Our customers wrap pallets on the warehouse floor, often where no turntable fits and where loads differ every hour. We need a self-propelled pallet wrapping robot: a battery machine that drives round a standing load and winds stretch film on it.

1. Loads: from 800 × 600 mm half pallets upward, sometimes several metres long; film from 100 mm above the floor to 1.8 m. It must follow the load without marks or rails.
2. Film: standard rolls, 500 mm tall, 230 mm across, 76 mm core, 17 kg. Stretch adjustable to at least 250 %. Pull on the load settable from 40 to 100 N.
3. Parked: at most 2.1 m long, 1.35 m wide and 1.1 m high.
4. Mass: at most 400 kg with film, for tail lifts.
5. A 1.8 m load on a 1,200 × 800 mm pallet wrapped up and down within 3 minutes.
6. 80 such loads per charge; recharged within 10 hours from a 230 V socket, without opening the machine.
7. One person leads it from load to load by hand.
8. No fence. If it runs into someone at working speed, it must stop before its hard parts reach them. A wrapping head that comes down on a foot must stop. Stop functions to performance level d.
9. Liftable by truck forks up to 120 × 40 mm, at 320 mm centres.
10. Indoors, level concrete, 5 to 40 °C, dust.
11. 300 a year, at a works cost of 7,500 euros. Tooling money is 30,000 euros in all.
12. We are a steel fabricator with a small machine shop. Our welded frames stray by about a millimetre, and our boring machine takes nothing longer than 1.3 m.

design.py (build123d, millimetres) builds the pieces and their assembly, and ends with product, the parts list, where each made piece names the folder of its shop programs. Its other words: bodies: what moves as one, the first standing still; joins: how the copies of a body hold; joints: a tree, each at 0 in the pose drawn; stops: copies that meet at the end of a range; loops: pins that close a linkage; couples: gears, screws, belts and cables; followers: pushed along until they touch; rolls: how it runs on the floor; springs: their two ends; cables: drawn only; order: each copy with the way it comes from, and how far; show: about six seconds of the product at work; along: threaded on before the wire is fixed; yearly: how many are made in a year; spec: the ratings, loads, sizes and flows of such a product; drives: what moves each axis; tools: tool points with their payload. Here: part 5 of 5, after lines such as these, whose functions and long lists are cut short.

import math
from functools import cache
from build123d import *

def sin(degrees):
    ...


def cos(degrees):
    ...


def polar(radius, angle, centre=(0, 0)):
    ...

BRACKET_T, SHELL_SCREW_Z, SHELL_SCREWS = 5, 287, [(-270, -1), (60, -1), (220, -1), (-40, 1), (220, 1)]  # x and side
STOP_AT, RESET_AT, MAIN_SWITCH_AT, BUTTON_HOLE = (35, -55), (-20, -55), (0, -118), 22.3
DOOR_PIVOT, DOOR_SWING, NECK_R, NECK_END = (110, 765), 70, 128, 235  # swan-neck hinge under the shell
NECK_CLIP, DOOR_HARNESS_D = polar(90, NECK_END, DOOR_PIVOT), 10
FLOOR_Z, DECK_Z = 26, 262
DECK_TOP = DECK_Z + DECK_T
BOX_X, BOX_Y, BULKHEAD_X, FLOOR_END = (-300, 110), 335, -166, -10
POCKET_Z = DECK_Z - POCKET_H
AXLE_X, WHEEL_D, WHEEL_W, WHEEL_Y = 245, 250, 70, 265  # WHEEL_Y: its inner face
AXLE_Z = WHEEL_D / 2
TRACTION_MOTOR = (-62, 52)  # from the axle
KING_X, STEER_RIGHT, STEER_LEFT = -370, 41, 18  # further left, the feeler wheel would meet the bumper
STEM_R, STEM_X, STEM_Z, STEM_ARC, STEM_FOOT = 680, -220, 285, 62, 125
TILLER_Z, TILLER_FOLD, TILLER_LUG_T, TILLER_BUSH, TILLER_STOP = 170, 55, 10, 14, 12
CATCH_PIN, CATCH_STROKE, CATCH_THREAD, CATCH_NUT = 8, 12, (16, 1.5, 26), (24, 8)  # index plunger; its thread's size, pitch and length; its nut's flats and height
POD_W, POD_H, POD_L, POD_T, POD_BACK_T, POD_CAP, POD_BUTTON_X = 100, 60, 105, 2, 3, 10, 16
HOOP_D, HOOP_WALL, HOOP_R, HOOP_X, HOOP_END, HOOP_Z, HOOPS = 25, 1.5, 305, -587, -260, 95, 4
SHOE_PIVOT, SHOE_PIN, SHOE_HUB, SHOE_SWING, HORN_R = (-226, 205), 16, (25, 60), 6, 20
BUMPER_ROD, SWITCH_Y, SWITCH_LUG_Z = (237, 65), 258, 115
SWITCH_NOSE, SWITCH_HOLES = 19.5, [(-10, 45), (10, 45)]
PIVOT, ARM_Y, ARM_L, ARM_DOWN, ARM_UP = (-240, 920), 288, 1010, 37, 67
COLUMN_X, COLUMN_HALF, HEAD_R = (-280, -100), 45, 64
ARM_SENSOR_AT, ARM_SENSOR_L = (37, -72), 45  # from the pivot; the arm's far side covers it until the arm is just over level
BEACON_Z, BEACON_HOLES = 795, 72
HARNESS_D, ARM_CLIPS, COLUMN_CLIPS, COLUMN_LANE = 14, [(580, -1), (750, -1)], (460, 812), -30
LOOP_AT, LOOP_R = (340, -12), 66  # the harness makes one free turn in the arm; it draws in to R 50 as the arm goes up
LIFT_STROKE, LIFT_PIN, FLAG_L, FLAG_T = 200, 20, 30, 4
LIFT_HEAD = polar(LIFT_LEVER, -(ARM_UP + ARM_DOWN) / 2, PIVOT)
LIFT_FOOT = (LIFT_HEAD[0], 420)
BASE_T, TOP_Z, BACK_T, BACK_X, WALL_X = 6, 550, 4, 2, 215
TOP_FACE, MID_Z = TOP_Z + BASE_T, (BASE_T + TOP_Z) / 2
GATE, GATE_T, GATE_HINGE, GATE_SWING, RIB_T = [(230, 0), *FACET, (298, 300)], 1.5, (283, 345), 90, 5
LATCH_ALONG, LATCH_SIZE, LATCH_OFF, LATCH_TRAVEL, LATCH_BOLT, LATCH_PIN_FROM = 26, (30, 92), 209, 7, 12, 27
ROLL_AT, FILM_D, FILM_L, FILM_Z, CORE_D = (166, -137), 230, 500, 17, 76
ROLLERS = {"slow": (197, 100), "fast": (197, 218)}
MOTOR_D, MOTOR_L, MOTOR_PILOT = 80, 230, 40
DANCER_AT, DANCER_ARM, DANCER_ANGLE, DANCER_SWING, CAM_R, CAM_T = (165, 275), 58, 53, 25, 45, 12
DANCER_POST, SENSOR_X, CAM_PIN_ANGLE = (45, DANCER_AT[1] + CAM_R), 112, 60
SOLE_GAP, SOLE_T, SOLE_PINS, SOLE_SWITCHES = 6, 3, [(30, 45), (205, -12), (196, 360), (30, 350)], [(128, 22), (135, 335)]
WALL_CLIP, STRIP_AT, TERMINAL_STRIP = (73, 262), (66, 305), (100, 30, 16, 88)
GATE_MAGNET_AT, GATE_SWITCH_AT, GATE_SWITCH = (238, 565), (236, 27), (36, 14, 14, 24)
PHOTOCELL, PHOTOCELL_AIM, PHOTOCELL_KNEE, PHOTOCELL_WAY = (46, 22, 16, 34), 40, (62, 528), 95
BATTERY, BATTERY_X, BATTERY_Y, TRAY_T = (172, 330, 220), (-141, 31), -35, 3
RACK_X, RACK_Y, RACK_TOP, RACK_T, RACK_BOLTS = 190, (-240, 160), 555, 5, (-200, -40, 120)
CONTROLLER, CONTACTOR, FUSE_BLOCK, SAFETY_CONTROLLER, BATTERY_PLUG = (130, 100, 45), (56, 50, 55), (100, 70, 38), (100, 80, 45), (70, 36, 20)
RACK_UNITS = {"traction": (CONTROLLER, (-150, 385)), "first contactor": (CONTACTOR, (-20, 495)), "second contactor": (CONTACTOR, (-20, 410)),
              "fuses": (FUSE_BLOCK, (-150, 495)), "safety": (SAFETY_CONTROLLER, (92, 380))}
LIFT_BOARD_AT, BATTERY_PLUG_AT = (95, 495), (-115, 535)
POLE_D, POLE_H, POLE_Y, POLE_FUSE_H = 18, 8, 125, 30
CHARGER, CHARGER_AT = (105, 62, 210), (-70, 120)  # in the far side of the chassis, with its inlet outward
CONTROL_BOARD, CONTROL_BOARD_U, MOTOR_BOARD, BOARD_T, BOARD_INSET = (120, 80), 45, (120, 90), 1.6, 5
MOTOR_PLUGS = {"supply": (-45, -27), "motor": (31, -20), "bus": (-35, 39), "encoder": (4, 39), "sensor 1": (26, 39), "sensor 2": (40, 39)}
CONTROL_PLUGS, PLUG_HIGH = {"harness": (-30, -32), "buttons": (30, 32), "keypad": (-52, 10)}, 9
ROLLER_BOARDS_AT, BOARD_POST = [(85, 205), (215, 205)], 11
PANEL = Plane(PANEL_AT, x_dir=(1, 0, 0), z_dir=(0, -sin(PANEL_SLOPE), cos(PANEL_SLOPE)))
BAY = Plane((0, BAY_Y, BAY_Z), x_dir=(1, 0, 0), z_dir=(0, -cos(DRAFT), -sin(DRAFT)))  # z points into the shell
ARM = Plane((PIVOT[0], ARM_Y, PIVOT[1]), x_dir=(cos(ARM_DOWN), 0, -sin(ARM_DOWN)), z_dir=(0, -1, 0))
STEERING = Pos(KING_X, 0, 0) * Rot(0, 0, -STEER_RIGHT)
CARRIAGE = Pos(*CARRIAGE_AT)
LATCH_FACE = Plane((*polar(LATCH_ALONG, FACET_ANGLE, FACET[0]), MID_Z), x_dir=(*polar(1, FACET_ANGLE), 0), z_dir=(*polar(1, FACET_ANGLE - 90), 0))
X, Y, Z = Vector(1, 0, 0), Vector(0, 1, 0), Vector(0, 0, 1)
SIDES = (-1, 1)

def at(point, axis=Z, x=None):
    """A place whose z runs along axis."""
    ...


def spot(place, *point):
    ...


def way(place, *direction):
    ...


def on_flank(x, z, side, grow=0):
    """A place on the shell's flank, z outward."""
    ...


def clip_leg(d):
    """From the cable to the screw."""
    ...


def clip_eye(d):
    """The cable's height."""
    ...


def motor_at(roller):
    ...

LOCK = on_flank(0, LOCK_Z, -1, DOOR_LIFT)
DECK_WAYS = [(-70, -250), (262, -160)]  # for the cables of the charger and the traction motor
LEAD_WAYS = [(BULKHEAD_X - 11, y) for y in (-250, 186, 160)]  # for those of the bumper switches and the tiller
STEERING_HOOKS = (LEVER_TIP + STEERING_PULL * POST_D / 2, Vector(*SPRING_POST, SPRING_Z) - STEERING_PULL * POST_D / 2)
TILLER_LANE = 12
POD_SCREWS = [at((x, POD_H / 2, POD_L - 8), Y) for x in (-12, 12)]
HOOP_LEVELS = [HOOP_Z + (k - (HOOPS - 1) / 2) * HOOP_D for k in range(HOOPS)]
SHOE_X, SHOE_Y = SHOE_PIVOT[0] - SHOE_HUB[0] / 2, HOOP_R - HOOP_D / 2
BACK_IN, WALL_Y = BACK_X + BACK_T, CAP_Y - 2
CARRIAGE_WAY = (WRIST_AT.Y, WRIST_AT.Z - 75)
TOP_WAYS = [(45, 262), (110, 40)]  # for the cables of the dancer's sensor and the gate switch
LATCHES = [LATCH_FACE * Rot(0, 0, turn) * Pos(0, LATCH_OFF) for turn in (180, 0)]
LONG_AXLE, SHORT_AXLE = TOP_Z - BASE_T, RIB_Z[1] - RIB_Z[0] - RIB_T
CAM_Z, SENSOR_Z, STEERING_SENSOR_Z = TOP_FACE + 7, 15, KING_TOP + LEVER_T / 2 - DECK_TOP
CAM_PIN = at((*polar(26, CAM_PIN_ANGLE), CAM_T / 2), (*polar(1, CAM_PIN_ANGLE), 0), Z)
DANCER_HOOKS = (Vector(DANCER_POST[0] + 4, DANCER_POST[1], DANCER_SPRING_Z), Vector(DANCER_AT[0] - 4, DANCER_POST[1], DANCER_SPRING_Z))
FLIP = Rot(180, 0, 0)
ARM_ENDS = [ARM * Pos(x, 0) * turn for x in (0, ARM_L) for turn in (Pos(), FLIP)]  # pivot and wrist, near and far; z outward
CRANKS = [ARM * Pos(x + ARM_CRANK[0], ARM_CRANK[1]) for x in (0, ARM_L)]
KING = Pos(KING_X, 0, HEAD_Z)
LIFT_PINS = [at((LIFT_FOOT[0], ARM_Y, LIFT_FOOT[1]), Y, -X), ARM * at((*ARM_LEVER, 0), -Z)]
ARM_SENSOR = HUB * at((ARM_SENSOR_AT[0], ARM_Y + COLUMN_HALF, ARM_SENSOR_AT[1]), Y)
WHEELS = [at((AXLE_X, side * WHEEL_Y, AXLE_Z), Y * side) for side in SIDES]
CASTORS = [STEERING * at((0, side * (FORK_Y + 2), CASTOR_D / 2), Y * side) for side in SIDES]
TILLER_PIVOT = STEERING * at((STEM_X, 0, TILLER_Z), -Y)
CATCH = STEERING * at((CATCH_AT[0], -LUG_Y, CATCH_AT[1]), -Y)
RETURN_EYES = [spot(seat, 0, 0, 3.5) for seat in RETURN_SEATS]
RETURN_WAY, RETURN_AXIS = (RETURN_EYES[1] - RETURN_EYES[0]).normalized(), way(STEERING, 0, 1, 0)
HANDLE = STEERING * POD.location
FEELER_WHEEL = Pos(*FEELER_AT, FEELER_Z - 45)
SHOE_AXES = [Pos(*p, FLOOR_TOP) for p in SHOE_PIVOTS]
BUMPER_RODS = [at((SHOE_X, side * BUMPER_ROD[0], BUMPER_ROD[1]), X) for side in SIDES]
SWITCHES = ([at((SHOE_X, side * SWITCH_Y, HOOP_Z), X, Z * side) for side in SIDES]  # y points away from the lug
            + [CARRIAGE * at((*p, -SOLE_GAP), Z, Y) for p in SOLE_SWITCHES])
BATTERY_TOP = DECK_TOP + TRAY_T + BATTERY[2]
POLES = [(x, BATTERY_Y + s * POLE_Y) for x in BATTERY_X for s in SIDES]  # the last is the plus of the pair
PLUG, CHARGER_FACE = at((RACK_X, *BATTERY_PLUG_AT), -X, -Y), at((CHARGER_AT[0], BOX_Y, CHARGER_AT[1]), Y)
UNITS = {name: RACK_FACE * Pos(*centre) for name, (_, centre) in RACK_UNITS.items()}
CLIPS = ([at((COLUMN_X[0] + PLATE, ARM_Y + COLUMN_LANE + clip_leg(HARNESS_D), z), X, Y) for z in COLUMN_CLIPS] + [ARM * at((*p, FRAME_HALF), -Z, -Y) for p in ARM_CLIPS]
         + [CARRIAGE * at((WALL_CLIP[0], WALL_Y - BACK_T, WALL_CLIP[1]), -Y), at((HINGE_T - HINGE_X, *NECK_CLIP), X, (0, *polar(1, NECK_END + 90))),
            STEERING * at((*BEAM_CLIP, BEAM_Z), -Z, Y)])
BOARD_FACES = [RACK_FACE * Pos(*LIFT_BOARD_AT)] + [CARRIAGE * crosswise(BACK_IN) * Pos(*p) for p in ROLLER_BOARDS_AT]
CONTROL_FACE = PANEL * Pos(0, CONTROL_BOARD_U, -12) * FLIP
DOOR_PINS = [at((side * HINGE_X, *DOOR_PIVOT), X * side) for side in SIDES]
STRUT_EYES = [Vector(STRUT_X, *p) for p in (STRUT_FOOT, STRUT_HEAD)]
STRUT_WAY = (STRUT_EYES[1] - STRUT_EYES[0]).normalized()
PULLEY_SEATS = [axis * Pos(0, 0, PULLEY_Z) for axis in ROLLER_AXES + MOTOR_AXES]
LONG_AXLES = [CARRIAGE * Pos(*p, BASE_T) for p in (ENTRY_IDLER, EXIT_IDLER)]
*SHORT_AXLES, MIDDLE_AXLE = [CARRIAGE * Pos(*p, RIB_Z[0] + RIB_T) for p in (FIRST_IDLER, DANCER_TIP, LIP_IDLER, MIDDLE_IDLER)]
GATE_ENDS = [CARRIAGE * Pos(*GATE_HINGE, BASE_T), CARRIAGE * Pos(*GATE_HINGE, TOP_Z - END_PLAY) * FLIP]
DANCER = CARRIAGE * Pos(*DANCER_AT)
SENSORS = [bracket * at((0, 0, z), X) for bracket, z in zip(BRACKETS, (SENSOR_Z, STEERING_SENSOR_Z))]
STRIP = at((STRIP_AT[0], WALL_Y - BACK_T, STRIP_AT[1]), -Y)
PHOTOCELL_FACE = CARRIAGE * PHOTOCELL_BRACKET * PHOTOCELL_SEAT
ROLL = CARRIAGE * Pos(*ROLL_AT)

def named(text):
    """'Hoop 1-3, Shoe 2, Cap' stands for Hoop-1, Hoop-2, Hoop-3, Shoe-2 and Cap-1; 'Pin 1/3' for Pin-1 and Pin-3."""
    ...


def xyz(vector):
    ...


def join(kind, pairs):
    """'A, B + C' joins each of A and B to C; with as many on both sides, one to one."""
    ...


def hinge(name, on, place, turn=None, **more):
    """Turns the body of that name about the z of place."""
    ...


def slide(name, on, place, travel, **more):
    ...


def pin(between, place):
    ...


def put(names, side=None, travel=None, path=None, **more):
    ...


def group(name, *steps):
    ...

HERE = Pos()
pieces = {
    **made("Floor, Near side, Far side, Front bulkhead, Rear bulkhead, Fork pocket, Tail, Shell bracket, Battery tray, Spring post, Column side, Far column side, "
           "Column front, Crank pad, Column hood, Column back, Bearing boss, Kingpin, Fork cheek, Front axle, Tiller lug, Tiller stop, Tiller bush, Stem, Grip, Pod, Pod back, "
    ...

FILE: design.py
bodies = {name: named(copies) for name, copies in {
    "chassis": "Floor",
    "left wheel": "Half shaft 1, Wheel key 1, Wheel disc 1, Tyre 1, Hub washer 1, Hub bolt 1",
    "right wheel": "Half shaft 2, Wheel key 2, Wheel disc 2, Tyre 2, Hub washer 2, Hub bolt 2",
    "steering": "Beam, Kingpin, Pivot inner ring 1-2, Bearing sleeve 1, Kingpin shim, Spring lever, Lever post, End washer 1-3, End screw 1-3, Fork cheek 1-2, Front axle, "
                "Axle shim 1-2, Front wheel bearings 1-2, Tiller lug 1-2, Tiller stop, Tiller bolt, Tiller nut, Tiller washer 1-2, Tiller clip, Clip washer 7, Clip screw 7, "
                "Feeler root, Feeler crank, Feeler tip, Feeler clamp, Feeler sleeve 1-2, Feeler bolt 1-2, Clamp screw 1-2, Feeler spindle, Feeler bearings, Hub washer 3, "
                "Hub bolt 3, Return lug 2, Return screw 2, Return spacer 2, Tiller catch, Catch nut",
    "tiller catch": "Catch pin",
    "left front wheel": "Front wheel 1, Front tread 1",
    "right front wheel": "Front wheel 2, Front tread 2",
    "feeler wheel": "Feeler wheel, Feeler tyre",
    "tiller": "Stem, Tiller bush, Grip 1-2, Pod, Pod back, Pod grommet, Pod cap, Pod screw 1-2, Push button 1-2, Green button 1, Blue button, Button nut 1-2, "
              "Return lug 1, Return screw 1, Return spacer 1",
    "tiller strut rod": "Tiller gas spring rod",
    "tiller strut": "Tiller gas spring",
    "left shoe": "Shoe 1, Shoe hub 1, Hoop plug 1-4, Hoop screw 1-8",
    "right shoe": "Shoe 2, Shoe hub 2, Hoop plug 5-8, Hoop screw 9-16",
    "left plunger": "Plunger 1",
    "right plunger": "Plunger 2",
    "door": "Door, Panel, Swan neck, Panel stud 1-8, Panel nut 1-8, Strut head screw, Strut head spacer, Strut nut 2, Lock, Lock nut, Keypad, Display 1-2, Wide display, "
            "Stop switch, Mushroom, Main switch, Push button 3, Green button 2, Button nut 3-5, Clinch post 1-4, Control board, Control screw 1-4, Door clip, "
            "Clip washer 6, Clip screw 6",
    "lock": "Lock plug, Lock cam, Lock washer, Lock screw",
    "strut rod": "Gas spring rod",
    "strut": "Gas spring",
    "lift": "Arm side 1-2, Arm hub 1-2, Floating hub 1-2, Spine, Belly, Arm strip, Belly strip, Arm shaft 1-2, Pivot inner ring 3-6, Bearing sleeve 2-3, End screw 4-7, "
            "Cover post 1-6, Near cover, Far cover, Cover washer 1-6, Cover screw 1-6, Lever pin, Pin flag 2, Flag screw 2, Harness clip 3-4, Clip washer 3-4, Clip screw 3-4",
    "actuator": "Actuator",
    "ram": "Actuator rod",
    "link": "Link 1-2, Link hub 1-2, Link bush 1-4, Turnbuckle, Turnbuckle end 1-2, Turnbuckle nut 1-2",
    "wrist": "Base, Back plate, Side wall, Gusset 1-2, Sole lug 1-2, Wrist cheek, Far wrist cheek, Bearing boss 2, Pivot bearing 5-6, Crank pad 3-4, Crank pin 2, "
             "Crank screw 2, Post, Post screw 1-3, Top plate, Photocell bracket, Photocell screw 1-2, Photocell grommet, Long axle 1-2, Long axle screw 1-4, "
             "Frame screw 1-5, Cap lug 1-3, Finger plate, Cap, Cap screw 1-3, Sensor grommet 1-2, Carriage grommet, Guard, Guard screw 1-4, Gate pin 1-4, Gate washer 1-2, "
             "Gate switch, Photocell, Terminal strip, Sensor screw 1-6, Limit switch 3-4, Switch screw 5-8, Harness clip 5, Clip washer 5, Clip screw 5, "
             "Idler inner ring 1-4, Idler shim 1-4, Roller stub 1-2, Roller inner ring 1/3, Roller bearing 2/4, Roller housing 1-2, Housing screw 1-6, "
             "Gear motor 1-2, Motor washer 1-8, Motor screw 1-8, Slow belt, Fast belt, Dancer bush 1-2, Dancer post, Dancer spring, Sensor bracket, Bracket screw 1-2, "
             "Dancer sensor, Sensor nut 1, Roll spindle, Spindle screw, Friction washer, Hub washer 4, Hub bolt 4, Motor board 2-3, Board post 5-12, Board screw 5-12",
    "gate": "Gate, Gate rib, Upper gate rib, Latch 1-2, Gate magnet, Magnet screw, Short axle 1/3, Idler inner ring 5-6/9-10, Idler shim 5-6/9-10, Middle axle, "
            "Middle inner ring 1-2, Middle shim 1-2, Idler screw 1-2/5-8",
    "lower latch": "Latch slider 1, Latch pin 1",
    "upper latch": "Latch slider 2, Latch pin 2",
    "entry idler": "Entry idler, Idler bearing 1-2",
    "middle idler": "Middle idler, Middle bearing 1-2",
    "first idler": "Idler 1, Idler bearing 5-6",
    "dancer": "Dancer shaft, Dancer arm 1-2, Dancer cam, Cam pin, Spring pin, Short axle 2, Idler inner ring 7-8, Idler shim 7-8, Idler screw 3-4",
    "dancer idler": "Idler 2, Idler bearing 7-8",
    "exit idler": "Exit idler, Idler bearing 3-4",
    "lip idler": "Idler 3, Idler bearing 9-10",
    "slow roller": "Roller foot 1, Roller core 1, Roller sleeve 1, Roller head 1, Roller bearing 1, Roller inner ring 2, Slow pulley, Pulley key 1, Pulley washer 1, Pulley screw 1",
    "fast roller": "Roller foot 2, Roller core 2, Roller sleeve 2, Roller head 2, Roller bearing 3, Roller inner ring 4, Fast pulley, Pulley key 2, Pulley washer 2, Pulley screw 2",
    "slow motor": "Motor shaft 1, Motor pulley 1, Pulley key 3, Pulley washer 3, Pulley screw 3",
    "fast motor": "Motor shaft 2, Motor pulley 2, Pulley key 4, Pulley washer 4, Pulley screw 4",
    "film": "Roll seat, Roll cone, Film core, Film",
    "sole": "Sole, Sole stud 1-4, Sole spacer 1-4, Sole washer 1-4, Sole nut 1-4",
    "near sole plunger": "Plunger 3",
    "far sole plunger": "Plunger 4",
}.items()}

joins = [
    *join("weld", [  # MAG fillet welds; TIG on the pod, the rollers and the aluminium; hot air between the hoops
        "Near side, Far side, Front bulkhead, Switch lug 1-2 + Floor", "Front bulkhead, Rear bulkhead, Fork pocket 1-2 + Near side",
        "Front bulkhead, Rear bulkhead, Fork pocket 2 + Far side", "Switch lug 1-2 + Front bulkhead",
        "Tail + Rear bulkhead", "Fork pocket 1-2, Front bulkhead, Tail, Shell bracket 1-5, Battery tray, Spring post, Column side, Far column side, Column front + Deck",
        "Column side, Far column side + Column front", "Column side, Far column side + Column hood", "Column side, Far column side, Crank pad 1-2 + Bearing boss 1",
        "Wrist cheek, Far wrist cheek, Crank pad 3-4 + Bearing boss 2", "Crank pad 1-4 + Column side, Far column side, Wrist cheek, Far wrist cheek",
        "Kingpin, Fork cheek 1-2, Tiller lug 1-2, Return lug 2 + Beam", "Fork cheek 1-2 + Front axle", "Tiller lug 1-2 + Tiller stop", "Lever post + Spring lever",
        "Grip 1-2, Pod back, Tiller bush, Return lug 1 + Stem", "Grip 1-2, Pod back + Pod", "Shoe hub 1-2 + Shoe 1-2", "Hoop 1-3 + Hoop 2-4",
        "Feeler root, Feeler tip + Feeler crank", "Feeler clamp + Feeler tip", "Feeler sleeve 1-2 + Feeler root",
        "Arm hub 1-2, Spine, Belly + Arm side 1", "Floating hub 1-2, Spine, Belly + Arm side 2", "Link hub 1-2 + Link 1-2", "Turnbuckle end 1-2 + Link 1-2",
        "Pin flag 1-2 + Foot pin, Lever pin", "Back plate, Side wall, Sole lug 1-2 + Base", "Side wall, Gusset 1-2, Wrist cheek, Far wrist cheek + Back plate",
        "Gusset 1-2 + Side wall", "Cap lug 1-3, Finger plate + Top plate", "Gate rib, Upper gate rib + Gate",
        "Dancer arm 1-2 + Dancer shaft", "Roller head 1-2 + Roller core 1-2"]),
    *join("press", [
        "Pivot bearing 1-2 + Steering head", "Pivot bearing 3-4 + Bearing boss 1", "Pivot bearing 5-6 + Bearing boss 2", "Spring pin + Dancer cam",
        "Dancer cam, Dancer shaft + Cam pin", "Panel stud 1-8, Clinch post 1-4 + Panel", "Sole stud 1-4 + Sole", "Pole boot 1-2 + Battery 1", "Pole boot 3 + Battery 2",
        "Link bush 1-2 + Link hub 1", "Link bush 3-4 + Link hub 2",
        "Gate pin 1/3, Roller stub 1-2, Dancer bush 1 + Base", "Gate pin 2/4, Dancer bush 2 + Top plate",
        "Roller inner ring 2/4 + Roller head 1-2",
        "Idler bearing 1-2 + Entry idler", "Idler bearing 3-4 + Exit idler", "Idler bearing 5-6 + Idler 1", "Idler bearing 7-8 + Idler 2",
        "Idler bearing 9-10 + Idler 3", "Middle bearing 1-2 + Middle idler",
        "Roller bearing 1-4 + Roller foot 1, Roller housing 1, Roller foot 2, Roller housing 2"]),
    *join("glue", ["Arm strip + Spine", "Belly strip + Belly", "Keypad + Panel", "Latch pin 1-2 + Latch slider 1-2", "Roller foot 1-2 + Roller core 1-2",
                   "Roller sleeve 1-2 + Roller core 1-2"]),
    *join("snap", ["Latch 1-2 + Gate"]),
    *join("rests", ["Film core + Roll seat"]),
]

LIFT_RANGE, STEER_RANGE = ARM_DOWN + ARM_UP, STEER_RIGHT + STEER_LEFT
joints = [
    hinge("left wheel", "chassis", at(WHEELS[0].position, -Y)),
    hinge("right wheel", "chassis", at(WHEELS[1].position, -Y)),
    hinge("steering", "chassis", KING, (0, STEER_RANGE)),
    hinge("left front wheel", "steering", CASTORS[0]),
    hinge("right front wheel", "steering", CASTORS[1] * FLIP),
    hinge("feeler wheel", "steering", FEELER_WHEEL),
    hinge("tiller", "steering", TILLER_PIVOT, (0, TILLER_FOLD), after={"tiller catch": CATCH_STROKE}, holds_by=named("Catch pin, Stem")),
    slide("tiller catch", "steering", CATCH, (0, CATCH_STROKE), holds_by=named("Tiller catch, Catch pin")),
    hinge("tiller strut rod", "tiller", at(RETURN_EYES[0], RETURN_AXIS)),
    slide("tiller strut", "tiller strut rod", at(RETURN_EYES[1], RETURN_WAY), (-58, 1.5)),
    hinge("left shoe", "chassis", SHOE_AXES[0], (0, SHOE_SWING)),
    hinge("right shoe", "chassis", SHOE_AXES[1] * FLIP, (0, SHOE_SWING)),
    slide("left plunger", "chassis", SWITCHES[0], (0, 7)),
    slide("right plunger", "chassis", SWITCHES[1], (0, 7)),
    hinge("door", "chassis", DOOR_PINS[0], (0, DOOR_SWING), after={"lock": 90, "tiller": TILLER_FOLD}, holds_by=named("Gas spring, Gas spring rod")),
    hinge("lock", "door", LOCK, (0, 90), holds_by=named("Lock, Lock plug")),
    hinge("strut rod", "chassis", at(STRUT_EYES[0], X)),
    slide("strut", "strut rod", at(STRUT_EYES[1], STRUT_WAY), (-5, 55)),
    hinge("lift", "chassis", ARM_ENDS[0], (0, LIFT_RANGE)),
    hinge("actuator", "chassis", LIFT_PINS[0]),
    slide("ram", "actuator", Pos(LIFT_HEAD[0], ARM_Y, LIFT_HEAD[1]), (0, LIFT_STROKE)),
    hinge("link", "chassis", CRANKS[0]),
    hinge("wrist", "lift", ARM_ENDS[2]),
    hinge("gate", "wrist", GATE_ENDS[0], (0, GATE_SWING), after={"lower latch": LATCH_TRAVEL, "upper latch": LATCH_TRAVEL}, holds_by="hand"),
    *[slide(name, "gate", CARRIAGE * place * at((0, 0, 0), -Y), (0, LATCH_TRAVEL), holds_by=named(f"Latch {k}, Latch slider {k}"))
      for k, name, place in zip((1, 2), ("lower latch", "upper latch"), LATCHES)],
    hinge("entry idler", "wrist", LONG_AXLES[0]),
    hinge("middle idler", "gate", MIDDLE_AXLE),
    hinge("first idler", "gate", SHORT_AXLES[0]),
    hinge("dancer", "wrist", DANCER * FLIP, (0, DANCER_SWING)),
    hinge("dancer idler", "dancer", SHORT_AXLES[1]),
    hinge("exit idler", "wrist", LONG_AXLES[1]),
    hinge("lip idler", "gate", SHORT_AXLES[2]),
    *[hinge(f"{roller} roller", "wrist", seat) for roller, seat in zip(ROLLERS, PULLEY_SEATS)],
    *[hinge(f"{roller} motor", "wrist", seat) for roller, seat in zip(ROLLERS, PULLEY_SEATS[2:])],
    hinge("film", "wrist", ROLL),
    slide("sole", "wrist", CARRIAGE * Pos(*SOLE_PINS[0]), (0, SOLE_GAP), holds_by="load"),
    slide("near sole plunger", "wrist", SWITCHES[2], (0, 7)),
    slide("far sole plunger", "wrist", SWITCHES[3], (0, 7)),
]

ALONG, ACROSS = ARM.x_dir, ARM.y_dir
AHEAD, LEFT, OUT, INSIDE = way(STEERING, -1, 0, 0), way(STEERING, 0, -1, 0), PANEL.z_dir, -PANEL.z_dir
order = [
    put("Floor"), put("Front bulkhead", Z, 250), put("Switch lug 1-2", -X, 30), put("Near side", -Y, 50), put("Far side", Y, 50), put("Rear bulkhead", X, 30),
    put("Fork pocket 1-2", Z, 60), put("Tail", X, 60), put("Deck", Z, 60),
    *[group(f"cheek {k}", put(cheek), put(f"Crank pad {k}", Y if k % 2 else -Y, 15))
      for k, cheek in enumerate(("Column side", "Far column side", "Wrist cheek", "Far wrist cheek"), 1)],

    # The column and the wrist's fork are welded and bored by themselves; the seams that then fix them lie 40 mm and more from a seat
    group("column", put("Column front"), put("@cheek 1", -Y, 30), put("Column hood", -X, 60), put("@cheek 2", Y, 30), put("Bearing boss 1", Y, 100)),
    group("wrist fork", put("Bearing boss 2"), put("@cheek 3", -Y, 30), put("@cheek 4", Y, 30)),
    put("Shell bracket 1-5, Battery tray, Spring post", Z, 50), put("@column", Z, 50), put("Side plug 1-4", -Y, 15),
    put("Transaxle, Traction motor, Half shaft 1-2", -Z, 250), put("Axle packer 1-2", -Z, 140), put("Axle screw 1-4", -Y, 25), put("Axle screw 5-8", Y, 25),
    put("Wheel key 1-2", X, 15),
    *[step for k, side in ((1, -Y), (2, Y)) for step in (
        put(f"Wheel disc {k}, Tyre {k}", side, 80), put(f"Hub washer {k}", side, 10), put(f"Hub bolt {k}", side, 25))],
    put("Buffer 1-2", -X, 15), put("Deck grommet 1-2, Lead grommet 1-3", Z, 15), put("Column grommet", -Y, 15),
    put("Arm sensor", Y, 50), put("Sensor nut 3", -Y, 45),
    group("head", put("Steering head"), put("Pivot bearing 1, Pivot inner ring 1", -Z, 25), put("Bearing sleeve 1", Z, 85),
          put("Pivot bearing 2, Pivot inner ring 2", Z, 25)),
    put("@head", Z, 60), put("Head screw 1-4", Z, 30),
    group("axle", put("Front axle"), put("Fork cheek 1", LEFT, 80), put("Fork cheek 2", -LEFT, 80)),
    group("feeler", put("Feeler crank"), put("Feeler root", -Y, 30), put("Feeler tip", Y, 30), put("Feeler clamp, Feeler sleeve 1-2", Z, 50),
          put("Feeler spindle", -Z, 180), put("Clamp screw 1-2", Y, 15),
          put("Feeler bearings, Feeler wheel, Feeler tyre", -Z, 110), put("Hub washer 3", -Z, 10), put("Hub bolt 3", -Z, 25)),
    group("fork", put("Beam"), put("Kingpin", Z, 20), put("@axle", -Z, 20), put("Tiller lug 1-2, Return lug 2", -Z, 20), put("Tiller stop", LEFT, 90),
          put("Tiller gas spring, Tiller gas spring rod", -LEFT, 20), put("Return spacer 2", -LEFT, 20), put("Return screw 2", -LEFT, 30),
          put("Tiller clip", -Z, 15), put("Clip washer 7", -Z, 10), put("Clip screw 7", -Z, 12),
          *[step for k, side in ((1, LEFT), (2, -LEFT)) for step in (
              put(f"Axle shim {k}", side, 70), put(f"Front wheel bearings {k}, Front wheel {k}, Front tread {k}", side, 70),
              put(f"End washer {k + 1}", side, 10), put(f"End screw {k + 1}", side, 25))],
          put("@feeler", Y, 200), put("Feeler bolt 1-2", -Z, 45)),
    put("@fork", path=[Z * -110, X * -400], turn={"at": xyz(KING.position), "axis": xyz(Z), "angle": STEER_RIGHT}),
    put("Kingpin shim", Z, 20), group("lever", put("Spring lever"), put("Lever post", Z, 10)), put("@lever", Z, 20),
    put("End washer 1", Z, 10), put("End screw 1", Z, 25), put("Steering spring", Z, 40),
    *[group(f"sensor {k}", put(f"{bracket} bracket"), put(f"{sensor} sensor", place, 40), put(f"Sensor nut {k}", place * FLIP, 35))
      for k, bracket, sensor, place in zip((1, 2), ("Sensor", "Steering"), ("Dancer", "Steering"), SENSORS)],
    put("@sensor 2", Z, 70), put("Bracket screw 3-4", Z, 12),
    *[step for k, side in ((1, Y), (2, -Y)) for step in (put(f"Limit switch {k}, Plunger {k}", side, 20), put(f"Switch screw {2 * k - 1}-{2 * k}", side, 25))],
    put("Bumper rod 1-2", -X, 20), put("Bumper spring 1-2", -X, 110),
    *[group(f"shoe {k}", put(f"Shoe {k}"), put(f"Shoe hub {k}", X, 20)) for k in (1, 2)],
    group("bumper", put("Hoop 1"), *[put(f"Hoop {k}", Z, 30) for k in range(2, HOOPS + 1)], put("Hoop plug 1-8", X, 60),
          put("@shoe 1", Y, 30), put("@shoe 2", -Y, 30), put("Hoop screw 1-8", -Y, 35), put("Hoop screw 9-16", Y, 35)),
    put("@bumper", -X, 120), put("Shoe pivot 1-2", -Z, 90), put("Horn screw 1-2", -X, 20), put("Bumper nut 1-2", -X, 20),

    put("Pivot bearing 3, Pivot inner ring 3", -Y, 25), put("Bearing sleeve 2", Y, 85), put("Pivot bearing 4, Pivot inner ring 4", Y, 25),
    put("Harness clip 1-2", X, 15), put("Clip washer 1-2", X, 10), put("Clip screw 1-2", X, 12),
    put("Actuator, Actuator rod", X, 200), group("foot pin", put("Foot pin"), put("Pin flag 1", Y, 10)), put("@foot pin", Y, 110), put("Flag screw 1", Y, 15),
    put("Column back", X, 40), put("Column screw 1-2", -Y, 15), put("Column screw 3-4", Y, 15),
    put("Rack", Z, 30), put("Rack screw 1-3", Z, 15), put("Traction controller, Contactor 1-2, Fuse block, Safety controller, Board post 1-4", X, 20),
    put("Case screw 1-10, Motor board 1", X, 20), put("Board screw 1-4", X, 10), put("Battery plug", -X, 40), put("Case screw 11-12", -X, 15),
    put("Charger", Y, 220), put("Case screw 13-14", Y, 15),
    put("Tie rod 1-2", Z, 20), put("Jam nut 1-2", Z, 260), put("Battery 1", Z, 260), put("Battery 2", Z, 260), put("Battery bar", Z, 40), put("Tie nut 1-2", Z, 30),
    put("Pole boot 1-3, Fuse", Z, 20),
    group("door", put("Panel"), put("Panel stud 1-8, Clinch post 1-4", OUT, 20), put("Keypad, Display 1-2, Wide display", OUT, 10), put("Door", INSIDE, 40),
          put("Panel nut 5-8", INSIDE, 20), put("Push button 3, Green button 2", OUT, 50), put("Stop switch, Mushroom", OUT, 50), put("Main switch", OUT, 50),
          put("Button nut 3-5", INSIDE, 50),
          put("Control board", INSIDE, 15), put("Control screw 1-4", INSIDE, 10),
          put("Lock, Lock plug", LOCK, 25), put("Lock nut", LOCK * FLIP, 20)),
    group("shell", put("Shell"), put("Hinge seat", BAY.location, 20), put("Seat washer 1-4", -BAY.z_dir, 10), put("Seat screw 1-4", -BAY.z_dir, 20),
          put("Seat nut 1-4", BAY.location, 15),
          put("Swan neck", path=[Vector(0, -40, -40), Z * -700]), put("@door", OUT, 150), put("Panel nut 1-4", INSIDE, 20),
          put("Door washer 1-2", -Y, 30), put("Door bolt 1", -X, 25), put("Door bolt 2", X, 25), put("Door nut 1", X, 20), put("Door nut 2", -X, 20),
          put("Door stop 1", X, 20), put("Door stop 2", -X, 20), put("Seat nut 5", -X, 15), put("Seat nut 6", X, 15),
          put("Strut foot spacer, Strut head spacer", -X, 20), put("Gas spring, Gas spring rod", -X, 20), put("Strut foot screw, Strut head screw", -X, 35),
          put("Strut nut 1-2", X, 12), put("Door clip", X, 15), put("Clip washer 6", X, 10), put("Clip screw 6", X, 12),
          put("Lock cam", LOCK * FLIP, 10), put("Lock washer", LOCK * FLIP, 10), put("Lock screw", LOCK * FLIP, 12)),
    put("@shell", Z, 900),
    *[put(f"Shell {piece} {numbers}", on_flank(0, SHELL_SCREW_Z, side), 20) for numbers, side in (("1-3", -1), ("4-5", 1)) for piece in ("bush", "screw")],
    put("Beacon, Beacon lens", -X, 30), put("Beacon screw 1-2", -X, 15),

    group("arm", put("Arm side 1"), put("Spine, Belly", Y, 20), put("Arm side 2", Y, 20), put("Arm hub 1-2", -Y, 15), put("Floating hub 1-2", Y, 15),
          put("Arm strip", ACROSS, 30), put("Belly strip", -ACROSS, 30),
          *[put(f"{piece} 3-4", path=[Y * 12, ALONG * -85, -Y * 50]) for piece in ("Harness clip", "Clip washer", "Clip screw")],
          put("Cover post 1-3", -Y, 15), put("Cover post 4-6", Y, 15), put("Near cover", -Y, 70), put("Cover washer 1-3", -Y, 10),
          put("Cover screw 1-3", -Y, 15)),
    put("@arm", ACROSS, 250), put("Arm shaft 1", Y, 130), put("End screw 4", -Y, 25), put("End screw 5", Y, 25),
    group("lever pin", put("Lever pin"), put("Pin flag 2", Y, 10)), put("@lever pin", Y, 120), put("Flag screw 2", Y, 15),
    group("link", put("Turnbuckle, Turnbuckle end 1-2, Turnbuckle nut 1-2"), put("Link 1", -ALONG, 20), put("Link 2", ALONG, 20), put("Link hub 1", -ALONG, 20),
          put("Link hub 2", ALONG, 20), put("Link bush 1/3", -Y, 20), put("Link bush 2/4", Y, 20)),
    put("@link", path=[ALONG * 10 + ACROSS * 8, ALONG * (ARM_L + 150)]), put("Crank pin 1", Y, 110), put("Crank screw 1", Y, 110),

    # All three press fits of a roller are made at the bench; the ram bears on the ring that is pressed, so that no force goes through the balls
    *[group(f"housing {k}", put(f"Roller housing {k}"), put(f"Roller bearing {2 * k}, Roller inner ring {2 * k}", Z, 20)) for k in (1, 2)],
    *[group(f"roller {k}", put(f"Roller core {k}"), put(f"Roller head {k}", Z, 20), put(f"Roller foot {k}", -Z, 30), put(f"Roller sleeve {k}", Z, 620),
            put(f"Roller bearing {2 * k - 1}, Roller inner ring {2 * k - 1}", -Z, 20), put(f"@housing {k}", Z, 70)) for k in (1, 2)],
    *[group(f"idler {k}", put(tube), put(f"{kind} bearing {low}, {kind} inner ring {low}", -Z, 15), put(axle, Z, LONG_AXLE + 10),
            put(f"{kind} bearing {low + 1}, {kind} inner ring {low + 1}", Z, 15), put(f"{kind} shim {low}", -Z, 10), put(f"{kind} shim {low + 1}", Z, 10))
      for k, (tube, axle, kind, low) in enumerate((("Entry idler", "Long axle 1", "Idler", 1), ("Exit idler", "Long axle 2", "Idler", 3), ("Idler 1", "Short axle 1", "Idler", 5),
                                                   ("Idler 2", "Short axle 2", "Idler", 7), ("Middle idler", "Middle axle", "Middle", 1),
                                                   ("Idler 3", "Short axle 3", "Idler", 9)), 1)],
    group("gate", put("Gate"), put("Gate rib", -Z, 30), put("Upper gate rib", Z, 60), put("@idler 3", -X, 40), put("@idler 5", -X, 40),
          put("@idler 6", -X, 40), put("Idler screw 1/5/7", -Z, 25), put("Idler screw 2/6/8", Z, 25),
          put("Latch 1, Latch slider 1", LATCH_FACE.location, 40), put("Latch 2, Latch slider 2", LATCH_FACE.location, 40), put("Latch pin 1", -Z, 45),
          put("Latch pin 2", Z, 45)),
    group("dancer", put("Dancer shaft"), put("Dancer arm 1", -Z, 20), put("Dancer arm 2", Z, 50), put("@idler 4", Y, 40),
          put("Idler screw 3", -Z, 25), put("Idler screw 4", Z, 25)),
    group("top", put("Top plate"), put("Cap lug 1-3, Finger plate", Z, 20), put("Dancer post, Gate pin 4, Sensor grommet 1-2", Z, 25), put("Dancer bush 2", -Z, 15),
          put("Post screw 3", -Z, 25), put("Gear motor 1, Motor shaft 1", -Z, 60), put("Gear motor 2, Motor shaft 2", -Z, 60), put("Motor washer 1-8", Z, 10), put("Motor screw 1-8", Z, 20)),
    group("sole", put("Sole"), put("Sole stud 1-4", -Z, 30), put("Sole spacer 1-4", Z, 25)),
    group("carriage", put("Base"), put("Back plate", Z, 20), put("Side wall", X, 20), put("Gusset 1-2", X - Y, 20), put("Sole lug 1-2", Z, 20),
          put("@wrist fork", -X, 20), put("Roll spindle", Z, 20), put("Spindle screw", -Z, 25), put("@sole", -Z, 30),
          *[put(f"Sole {piece} 1-4", path=[Z * 60, X * 300]) for piece in ("washer", "nut")],
          put("Pivot bearing 5, Pivot inner ring 5", -Y, 25), put("Bearing sleeve 3", Y, 85), put("Pivot bearing 6, Pivot inner ring 6", Y, 25),
          put("Board post 5-12, Carriage grommet", X, 15), put("Motor board 2-3", X, 15), put("Board screw 5-12", X, 10),
          put("Limit switch 3, Plunger 3", Z, 30), put("Limit switch 4, Plunger 4", Z, 30), put("Switch screw 5-8", path=[X * -25, Z * 40, X * 220]),
          put("Terminal strip, Harness clip 5", -Y, 20), put("Sensor screw 5-6, Clip washer 5", -Y, 25), put("Clip screw 5", -Y, 12),
          put("Photocell grommet", Y, 15), put("Photocell bracket", Y, 20), put("Photocell screw 1-2", Y, 12), put("Photocell", PHOTOCELL_FACE, 20),
          put("Sensor screw 3-4", PHOTOCELL_FACE, 25), put("Post, Roller stub 1-2, Dancer bush 1, Gate pin 1/3", Z, 20),
          put("Post screw 1", -Z, 35), put("@roller 1", Z, 30), put("@roller 2", Z, 30),
          put("@dancer", Z, 30), put("Gate washer 1", Z, 20),
          put("@idler 1", Z, 30), put("@idler 2", Z, 30), put("Long axle screw 1/3", -Z, 30), put("@gate", Z, 30), put("Gate washer 2", Z, 10), put("@top", Z, 260),
          put("Frame screw 1-5, Post screw 2, Gate pin 2, Long axle screw 2/4", Z, 25),
          put("Housing screw 1-6", Z, 20), put("Pulley key 1-4", X, 10),
          put("Slow pulley, Fast pulley, Motor pulley 1-2", Z, 35), put("Pulley washer 1-4", Z, 10), put("Pulley screw 1-4", Z, 15),
          put("Slow belt, Fast belt", in_place="wound"),  # slipped over the flanges with the motors slid in, then tensioned
          put("Dancer cam", Z, 20), put("Cam pin", DANCER * CAM_PIN, 45), put("Spring pin 1", Z, 45), put("@sensor 1", Z, 40), put("Bracket screw 1-2", Z, 12),
          put("Dancer spring", Z, 30),
          put("Gate magnet", Z, 20), put("Magnet screw", -Y, 15), put("Gate switch", Z, 20), put("Sensor screw 1-2", Z, 25), put("Guard", -Y, 80),
          put("Guard screw 1-4", -Y, 15), put("Cap", Z, 100), put("Cap screw 1", -Y, 15), put("Cap screw 2-3", Y, 15),
          put("Friction washer", Z, 360), put("Roll seat", Z, 360), put("Roll cone", Z, 60), put("Hub washer 4", Z, 10), put("Hub bolt 4", Z, 25)),
    put("@carriage", path=[ALONG * 100, X * 200]), put("Arm shaft 2", Y, 130), put("End screw 6", -Y, 25), put("End screw 7", Y, 25), put("Crank pin 2", Y, 110),
    put("Crank screw 2", Y, 110), put("Far cover", Y, 70), put("Cover washer 4-6", Y, 10), put("Cover screw 4-6", Y, 15),

    group("pod cap", put("Pod cap"), put("Push button 1, Green button 1", HANDLE, 50), put("Push button 2, Blue button", HANDLE, 50),
          put("Button nut 1-2", HANDLE * FLIP, 50)),
    group("tiller", put("Stem"), put("Tiller bush", LEFT, 60), put("Return lug 1", -Z, 20), put("Pod back", HANDLE, 20), put("Pod", HANDLE, 20),
          put("Grip 1", LEFT, 40), put("Grip 2", -LEFT, 40), put("Pod grommet", HANDLE, 120),
          put("@pod cap", HANDLE, 50), put("Pod screw 1-2", HANDLE * POD_SCREWS[0], 15)),
    put("@tiller", path=[AHEAD * 70, Z * 900]), put("Tiller washer 1-2", AHEAD, 50), put("Tiller bolt", LEFT, 100), put("Tiller nut", -LEFT, 30),
    put("Return spacer 1", -LEFT, 20), put("Return screw 1", -LEFT, 30),
    group("catch", put("Tiller catch, Catch pin"), put("Catch nut", -LEFT, 35)), put("@catch", LEFT, 30), put("Film core, Film", Z, 400),
]


def lay(body, place, *stations):
    """Points of a cable on one body, each with its direction, in the frame of place."""
    return [[body, xyz(spot(place, *point)), xyz(way(place, *direction).normalized())] for point, direction in stations]


def plug(body, face, point, leaving):
    return lay(body, face, ((*point, BOARD_T + PLUG_HIGH), Z if leaving else -Z))


def motor_plug(board, name, leaving=False):
    return plug("wrist" if board else "chassis", BOARD_FACES[board] * Pos(0, 0, BOARD_POST), MOTOR_PLUGS[name], leaving)


def cable(d, *runs, finish="black rubber"):
    return {"d": d, "finish": finish, "through": [station for run in runs for station in run]}


def fixed(*stations):
    return lay("chassis", HERE, *stations)


def carried(*stations):
    return lay("wrist", CARRIAGE, *stations)


def to_column(lane, x, z):
    """From behind the rack along the deck, and in through the column's side."""
    return fixed(((275, lane - 45, 385), (0, 0.5, -1)), ((200, lane, z), -X), ((x + 50, lane, z), -X), ((x, ARM_Y - COLUMN_HALF, z), Y))


def clipped(body, clip, along, d=HARNESS_D):
    return lay(body, CLIPS[clip], ((-clip_leg(d), 0, clip_eye(d)), (0, along, 0)))


def terminal(unit, y, z, leaving=False):
    """On the face of one of the rack's units, from its middle."""
    return lay("chassis", UNITS[unit], ((y, z, RACK_UNITS[unit][0][2]), Z if leaving else -Z))


def jumper(d, start, end, finish="black rubber"):
    """A lead between two of the rack's terminals, each as (unit, y, z)."""
    a, b = [Vector(terminal(*point)[0][1]) for point in (start, end)]
    return cable(d, terminal(*start, True), fixed((tuple((a + b) / 2 + X * (b - a).length / 2), b - a)), terminal(*end), finish=finish)


POLE_TOP, PLUG_X, PLUG_TOP = BATTERY_TOP + POLE_H, RACK_X - BATTERY_PLUG[2], BATTERY_PLUG_AT[1] + BATTERY_PLUG[1] / 2
BLOCK_TOP = RACK_UNITS["fuses"][1][1] + FUSE_BLOCK[1] / 2
SOLE_LEADS = [(*p, SWITCH_NOSE + 40 - SOLE_GAP) for p in SOLE_SWITCHES]
STRIP_Y, (MOTOR_X, MOTOR_Y) = WALL_Y - BACK_T - TERMINAL_STRIP[2], DECK_WAYS[1]
RED = "red rubber"
STEM_RUN = [((STEM_X + STEM_R * (1 - cos(a)), 0, STEM_Z + STEM_R * sin(a)), (-sin(a), 0, -cos(a))) for a in (STEM_ARC, 45, 30, 15, 0)]
LOOP = [((*polar(LOOP_R, 90 * k - 90, LOOP_AT), z), (*polar(1, 90 * k), 0)) for k, z in enumerate((21, 24, 30, 36, 38.5))]
cables = [  # single leads from the batteries to the traction motor, the rest multi-core; their lugs and plugs are left out
    cable(8, fixed(((*POLES[0], POLE_TOP), Z), ((*POLES[0], POLE_TOP + 24), Z), ((BATTERY_X[0] + 25, POLES[0][1], POLE_TOP + 49), X),
                   ((BATTERY_X[1] - 25, POLES[0][1], POLE_TOP + 49), X), ((*POLES[2], POLE_TOP + 24), -Z), ((*POLES[2], POLE_TOP), -Z)), finish=RED),
    cable(8, fixed(((*POLES[3], BATTERY_TOP + POLE_FUSE_H), Z), ((70, 20, 560), (0.4, -1, 0)), ((PLUG_X, -95, BATTERY_PLUG_AT[1]), X)), finish=RED),
    cable(8, fixed(((*POLES[1], POLE_TOP), Z), ((*POLES[1], POLE_TOP + 24), Z), ((-60, 20, 565), (1, -1, 0)), ((PLUG_X, -135, BATTERY_PLUG_AT[1]), X))),
    cable(8, fixed(((176, -92, PLUG_TOP), Z), ((225, -68, 600), (1, 0.5, 0)), ((284, -38, 545), -Z)), terminal("first contactor", -15, 13), finish=RED),
    cable(8, fixed(((174, -140, PLUG_TOP), Z), ((201, -140, PLUG_TOP + 27), X), ((228, -140, PLUG_TOP), -Z), ((228, -140, BLOCK_TOP), -Z))),
    jumper(8, ("first contactor", 5, -15), ("second contactor", 5, 15), RED),
    jumper(8, ("second contactor", -18, 5), ("traction", 50, 30), RED),
    jumper(8, ("fuses", -40, -20), ("traction", -40, 25)),
    jumper(6, ("first contactor", -20, 0), ("fuses", 42, 12), RED),
    jumper(6, ("second contactor", -18, 19), ("fuses", 40, -27), RED),
    jumper(4, ("fuses", -15, -29), ("traction", -15, 20)),
    jumper(4, ("safety", -42, 32), ("first contactor", 22, -5)),
    jumper(4, ("safety", -42, 15), ("second contactor", 22, -15)),
    jumper(5, ("safety", -42, -5), ("traction", 55, -15)),
    jumper(8, ("safety", -15, 25), ("fuses", 20, -15)),
    *[cable(8, fixed(((232, MOTOR_Y + 12 * s, 335), -Z), ((MOTOR_X - 2, MOTOR_Y + 4.2 * s, DECK_Z + 4), -Z),
                     ((AXLE_X + TRACTION_MOTOR[0] + 20, MOTOR_Y + 10 * s, 228), -X)), finish=finish) for s, finish in zip(SIDES, (RED, "black rubber"))],
    cable(5, terminal("safety", -40, -28, True),  # the traction motor's encoder and brake
          fixed(((292, -20, 348), -Y), ((290, -105, 342), -Y), ((MOTOR_X + 6, MOTOR_Y, 300), -Z), ((MOTOR_X + 6, MOTOR_Y, DECK_Z), -Z),
                ((AXLE_X + TRACTION_MOTOR[0] + 43.5, -212, AXLE_Z + TRACTION_MOTOR[1]), -X))),
    cable(6, lay("chassis", CHARGER_FACE, ((0, 0, -CHARGER[2]), -Z)),
          fixed(((DECK_WAYS[0][0], -170, 150), (0, -1, 0.4)), ((*DECK_WAYS[0], DECK_Z), Z), ((-20, -250, 315), X), ((230, -252, 345), X), ((305, -215, 450), (0, 0.3, 1))),
          terminal("fuses", -40, 10)),
    cable(7, terminal("fuses", 42, -3, True), fixed(((320, -25, 485), Y)), motor_plug(0, "supply")),
    cable(5, terminal("safety", 0, 32, True), fixed(((300, 75, 475), Z)), motor_plug(0, "bus")),
    cable(6, motor_plug(0, "motor", True), to_column(192, -226, 314), lay("actuator", HERE, ((-215, ARM_Y, LIFT_FOOT[1] + 22), Z))),
    cable(4, motor_plug(0, "encoder", True), to_column(172, -227, 303), lay("actuator", HERE, ((-228, ARM_Y + 15, LIFT_FOOT[1] + 22), Z))),
    cable(4, terminal("safety", 25, 25, True), to_column(199, -233, 322), lay("actuator", HERE, ((-228, ARM_Y - 15, LIFT_FOOT[1] + 22), Z))),  # its brake
    cable(4, terminal("safety", 12, 16, True), to_column(186, -244, 302), fixed(((-264, 280, 335), (0, 1, 1)), ((-266, 305, 390), Z), ((-266, 305, 700), Z), ((-222, 262, 815), Z)),
          lay("chassis", ARM_SENSOR, ((0, 0, -ARM_SENSOR_L), Z))),
    cable(4, motor_plug(0, "sensor 1", True), to_column(165, -237, 298),
          fixed(((-266, 315, 380), Z), ((-266, 315, 700), Z), ((-258, 295, 770), Z), ((COLUMN_X[0], ARM_Y, BEACON_Z), -X))),
    cable(4, lay("chassis", SENSORS[1], ((0, 0, -28), -Z)), fixed(((-370, 140, 320), X), ((-200, 150, 318), X), ((195, 167, 316), X), ((310, 165, 420), Z)),
          motor_plug(0, "sensor 2")),
    # The arm's harness: 4 x 2.5 mm2 and the signal pairs. It slides freely from the column's upper clip to the arm's first; the lift draws 100 mm out of its loop
    cable(HARNESS_D, terminal("fuses", 15, 12, True), fixed(((345, 10, 500), (0, 1, -0.3))), to_column(179, -242, 314), fixed(((-256, 290, 366), Z)),
          clipped("chassis", 0, 1), clipped("chassis", 1, 1),
          lay("lift", ARM.location, ((55, -15, 30), (1, 0.7, 0)), ((130, -2, 28), (1, -0.2, 0)), *LOOP), clipped("lift", 2, -1), clipped("lift", 3, -1),
          lay("lift", ARM.location, ((ARM_L - 120, -35, 20), (1, -0.5, 0))), carried(((BACK_X, *CARRIAGE_WAY), X)), clipped("wrist", 4, 1),
          lay("wrist", CARRIAGE * STRIP, ((WALL_CLIP[0] - clip_leg(HARNESS_D) - STRIP_AT[0], -TERMINAL_STRIP[1] / 2, clip_eye(HARNESS_D)), Y))),
    *[cable(d, carried(((x, STRIP_Y, STRIP_AT[1]), -Y), *between), motor_plug(k, name)) for d, x, between, k, name in (
        (7, 76, [((85, 235, 215), (0, -1, -0.7))], 2, "supply"), (5, 40, [((62, 240, 270), (0, -1, -0.3))], 2, "bus"),
        (7, 88, [((100, 150, 205), (0, -1, -0.4))], 1, "supply"), (5, 52, [((70, 150, 275), (0, -1, -0.1))], 1, "bus"))],
    *[cable(d, motor_plug(k, name, True), carried(((motor_at(roller)[0] + dx, motor_at(roller)[1] + dy, TOP_Z - MOTOR_L), Z)))
      for k, roller in enumerate(ROLLERS, 1) for d, name, dx, dy in ((7, "motor", 10, 10), (4, "encoder", -5, -10))],
    cable(4, carried(((SENSOR_X - 28, DANCER_AT[1], TOP_FACE + SENSOR_Z), -X), ((*TOP_WAYS[0], TOP_FACE), -Z), ((*TOP_WAYS[0], TOP_Z - 5), -Z),
                     ((52, 258, 300), -Z)), motor_plug(2, "sensor 1")),
    cable(4, lay("wrist", PHOTOCELL_FACE, ((0, 0, 0), -Z)),
          carried(((PHOTOCELL_WAY, WALL_Y, PHOTOCELL_KNEE[1]), -Y), ((85, 310, 440), -Z), ((78, 285, 290), -Z)), motor_plug(2, "sensor 2")),
    cable(5, carried(((100, STRIP_Y, STRIP_AT[1]), -Y), ((128, 325, 240), -Z), (Vector(SOLE_LEADS[1]) + Y * 6, -Z))),
    cable(5, carried((Vector(SOLE_LEADS[1]) - Y * 6, Z), ((125, 175, 110), -Y), (Vector(SOLE_LEADS[0]) + Y * 6, -Z))),
    cable(4, carried(((GATE_SWITCH_AT[0] - 18, GATE_SWITCH_AT[1], TOP_FACE + 9), -X), ((145, 38, TOP_FACE + 18), -X), ((*TOP_WAYS[1], TOP_FACE + 2), -Z),
                     ((*TOP_WAYS[1], TOP_Z - 5), -Z), ((115, 45, 330), -Z), ((118, 160, 280), Y), ((64, STRIP_Y, STRIP_AT[1]), Y))),
    cable(5, fixed(((-200, -SWITCH_Y, HOOP_Z + 15), Z), ((*LEAD_WAYS[0], POCKET_Z - 10), Z), ((*LEAD_WAYS[0], DECK_TOP + 2), Z), ((-130, -262, 300), X),
                   ((240, -262, 320), X), ((325, -150, 325), Y), ((320, 20, 345), Y)), terminal("safety", -20, -28)),
    cable(5, fixed(((-200, SWITCH_Y, HOOP_Z + 15), Z), ((-185, 225, 138), -Y), ((*LEAD_WAYS[1], 165), Z), ((*LEAD_WAYS[1], DECK_TOP + 2), Z),
                   ((-145, 192, 292), X),
                   ((215, 205, 287), X), ((300, 160, 320), (0, -1, 1))), terminal("safety", 20, -28)),
    cable(5, lay("tiller", HANDLE, ((POD_BUTTON_X, 0, POD_L + POD_CAP - 38), -Z)),
          lay("tiller", STEERING, *STEM_RUN, ((STEM_X + 10, TILLER_LANE, TILLER_Z + 30), -Z), ((STEM_X + 10, TILLER_LANE, STEM_FOOT), -Z)),
          lay("steering", STEERING, ((-150, TILLER_LANE, 85), X), ((-112, TILLER_LANE, 150), Z)), clipped("steering", 6, 1, 5),
          lay("steering", STEERING, ((20, TILLER_LANE, 185), X)),
          fixed(((-230, 0, 180), X), ((LEAD_WAYS[2][0], 80, 185), Y), ((*LEAD_WAYS[2], POCKET_Z + 10), Z), ((*LEAD_WAYS[2], DECK_TOP + 2), Z), ((-150, 160, 290), X),
                ((150, 174, 280), X), ((250, 100, 290), -Y), ((250, 10, 305), -Y), ((270, -70, 350), Z), ((285, -120, 430), Z)), terminal("fuses", 0, -20)),
    cable(3, lay("tiller", HANDLE, ((-POD_BUTTON_X, 0, POD_L + POD_CAP - 38), -Z), ((0, 6, POD_L - 46), X), ((POD_BUTTON_X, 6, POD_L + POD_CAP - 38), Z))),
    cable(DOOR_HARNESS_D, plug("door", CONTROL_FACE, CONTROL_PLUGS["harness"], True), lay("door", HERE, ((-50, -15, 660), Y)), clipped("door", 5, 1, DOOR_HARNESS_D),
          fixed(((-25, 150, 700), -Z), ((-10, 150, 620), -Z), ((60, 90, 580), (1, -1, 0)), ((160, -80, 612), (1, -0.8, 0)), ((214, -115, BLOCK_TOP), -Z))),
    *[cable(d, lay("door", PANEL.location, ((*point, depth), -Z), ((point[0] / 2, (point[1] + 4) / 2, -62), Y)),
            plug("door", CONTROL_FACE, CONTROL_PLUGS["buttons"], False))
      for d, point, depth in ((4, STOP_AT, -37), (4, RESET_AT, -37), (3, MAIN_SWITCH_AT, -30))],
    cable(0.5, lay("door", PANEL.location, ((-92, CONTROL_BOARD_U, 0), -Z), ((-82, CONTROL_BOARD_U, -36), X)),
          plug("door", CONTROL_FACE, CONTROL_PLUGS["keypad"], False)),
]

product = {
    "name": "Self-propelled pallet wrapping robot",
    "yearly": 300,
    "pieces": pieces,
    "bodies": bodies,
    "joins": joins,
    "joints": joints,
    "stops": [{"joint": joint, "at": value, "between": named(pair)} for joint, value, pair in (
        ("steering", 0, "Feeler root, Buffer 1"), ("steering", STEER_RANGE, "Beam, Buffer 2"), ("tiller", 0, "Stem, Beam"),
        ("tiller", TILLER_FOLD, "Stem, Tiller stop"), ("left shoe", 0, "Shoe 1, Bumper nut 1"), ("left shoe", SHOE_SWING, "Shoe 1, Switch lug 1"),
        ("right shoe", 0, "Shoe 2, Bumper nut 2"), ("right shoe", SHOE_SWING, "Shoe 2, Switch lug 2"), ("door", DOOR_SWING, "Swan neck, Door stop 1"),
        ("dancer", 0, "Spring pin 1, Top plate"), ("dancer", DANCER_SWING, "Spring pin 1, Top plate"), ("gate", GATE_SWING, "Gate rib 1, Gate pin 3"),
        ("sole", 0, "Sole washer 1, Base"), ("sole", SOLE_GAP, "Sole, Base"))],
    "loops": [pin(["link", "wrist"], CRANKS[1]), pin(["ram", "lift"], LIFT_PINS[1]), pin(["strut", "door"], at(STRUT_EYES[1], X)),
              pin(["tiller strut", "steering"], at(RETURN_EYES[1], RETURN_AXIS))],
    "couples": [{"follows": f"{roller} roller", "drive": f"{roller} motor", "between": named(f"{roller.title()} pulley, Motor pulley {k}"),
                 "belt": f"{roller.title()} belt-1"} for k, roller in enumerate(ROLLERS, 1)],
    "followers": [{"joint": joint, "between": named(pair), "toward": -1} for joint, pair in (
        ("left plunger", "Plunger 1, Shoe 1"), ("right plunger", "Plunger 2, Shoe 2"),
        ("near sole plunger", "Plunger 3, Sole"), ("far sole plunger", "Plunger 4, Sole"))],
    "springs": [
        {"copy": "Steering spring-1", "from": ["steering", xyz(STEERING_HOOKS[0])], "to": ["chassis", xyz(STEERING_HOOKS[1])]},
        {"copy": "Dancer spring-1", "from": ["wrist", xyz(DANCER_HOOKS[0] + CARRIAGE.position)], "to": ["dancer", xyz(DANCER_HOOKS[1] + CARRIAGE.position)]},
        *[{"copy": f"Bumper spring-{k}", "from": [shoe, xyz(place.position)], "to": ["chassis", xyz(spot(place, 0, 0, BULKHEAD_X - SHOE_X))]}
          for k, shoe, place in zip((1, 2), ("left shoe", "right shoe"), BUMPER_RODS)],
        *[{"copy": f"Hoop-{k}", "from": ["left shoe", [HOOP_END, -HOOP_R, z]], "to": ["right shoe", [HOOP_END, HOOP_R, z]]} for k, z in enumerate(HOOP_LEVELS, 1)]],
    "rolls": {"along": [-1, 0, 0], "wheels": [["left wheel", "Tyre-1"], ["right wheel", "Tyre-2"]]},
    "drives": [
        # One motor drives both wheels through the differential; each is listed with half its torque
        *[{"joint": f"{side} wheel", "by": named(f"Transaxle, Half shaft {k}"), "rated": 11, "peak": 30, "speed": 720, "brake": True}
          for k, side in enumerate(("left", "right"), 1)],
        # Rated at the lever's least arm, 78 mm, where the load is 620 N m; with the arm level it is 780 against 1250. The speed is that at the greatest arm.
        # The brake holds the load; should the ball nut fail, the safety nut does
        {"joint": "lift", "by": named("Actuator, Actuator rod"), "rated": 780, "peak": 930, "speed": 2.3, "brake": True},
        # The peak is that at the board's limit of 25 A. The fast roller pulls 215 N at 1.54 m/s, and the slow one holds back 325 N
        *[{"joint": f"{roller} motor", "by": named(f"Gear motor {k}, Motor shaft {k}"), "rated": 5.3, "peak": 7.3, "speed": 3600}
          for k, roller in enumerate(ROLLERS, 1)]],
    "tools": [{"on": "Roll spindle-1", "at": xyz(spot(ROLL, 0, 0, FILM_Z + FILM_L / 2)), "payload_kg": 17}],
    # Mains, 230 V 2.5 A: the cord plugs into the charger from outside, with the door shut; no mains wire runs in the robot. It blocks the drives while it charges.
    # 24 V battery rail: two 12 V 100 Ah in series, a 100 A fuse on the plus terminal and boots on the others, battery plug, 16 mm2 leads; every minus returns to
    #   the fuse block's bar. The charger feeds the rail through a 20 A fuse.
    # 24 V drive rail, 100 A, behind two contactors in series: traction controller (70 A: traction motor 12 A, 45 A peak, its encoder, and its brake 1 A); through a
    #   15 A fuse motor board 1 (actuator 4 A, limited to 9; its encoder and end switches); through a 30 A fuse, the arm's harness and the terminal strip, motor boards
    #   2 and 3 (a gear motor of 18 A, limited to 25, and its encoder each). The slow roller's motor brakes, and feeds the fast one's: a wrap draws 470 W in the mean.
    #   Each board reads its motor's current on a shunt, chops it at the limit, and trips when it stays over the rating.
    # 24 V control rail, 3 A fuse, by the door's harness through the main switch to the control board (sounder; 5 V, 0.5 A for the keypad) and the safety controller.
    # Safety controller: reads the mushroom, the bumper switches, the sole switches and the gate switch, each kind on two channels of its own, and watches both
    #   contactors. Any of them opens the contactors and a contact in the brake's lead. The reset button bridges nothing, and acts when it is let go. While a guard
    #   is still open, only the move away from it is enabled, by wire: creeping backward for the bumper, lifting for the sole, nothing for the gate and the mushroom.
    #   It also switches both brakes (traction 1 A, actuator 0.5 A), on the coil's side with a varistor, so that they grip within 43 ms; the actuator's is lifted only
    #   while the arm moves. The traction encoder's two tracks come to it first, and go on to the traction controller.
    # Stopping: the brake could give 6 N m x 25 / 0.125 m = 1200 N, but the lighter rear tyre skids first. At a friction of 0.7 and with the roll used up, the tyres give
    #   920 N while the arm sensor is covered, and 590 N with the arm right up; on dust, at 0.5, they give 657 and 421 N. So the safety controller watches the speed,
    #   and trips above 55 m/min with the sensor covered, and above 45 m/min without. With the bumper's 15 mm to its switch the stops on dust are 274 and 278 mm,
    #   inside its 290. A brake test on the site lowers
    #   both limits for a smoother floor; the programs up to 93 m/min are freed there, by the maker's password, only inside a fence.
    # Inputs: tiller buttons and reset to the control board; steering sensor to motor board 1. By it the robot counts
    #   corners, slows to 40 m/min in each, and stops when the feeler has lost the load and the steering lies on its stop. The arm sensor has two channels to the safety controller.
    # The beacon hangs on a 24 V port of motor board 1, and flashes while the drive rail is live. Boards and controllers talk over RS-485, which is biased and
    #   terminated on the control board, and terminated by a jumper on motor board 2 alone.
    "cables": cables,
    "order": order,
    "show": [
        {"move": {"steering": STEER_RIGHT}, "seconds": 1},
        {"move": {"roll": 600, "lift": LIFT_RANGE, "slow motor": 900, "fast motor": 1800, "film": 100, "dancer": DANCER_SWING / 2, "feeler wheel": -170,
                  "left front wheel": 344, "right front wheel": 344}, "seconds": 3},
        {"move": {"roll": 1200, "lift": 0, "slow motor": 1800, "fast motor": 3600, "film": 200, "dancer": 0, "feeler wheel": -340,
                  "left front wheel": 688, "right front wheel": 688}, "seconds": 3},
        {"move": {"steering": 0}, "seconds": 1}],
    "spec": {"size": [1850, 1185, 995], "grams": 325000, "volts": 24, "watts": 470},
}
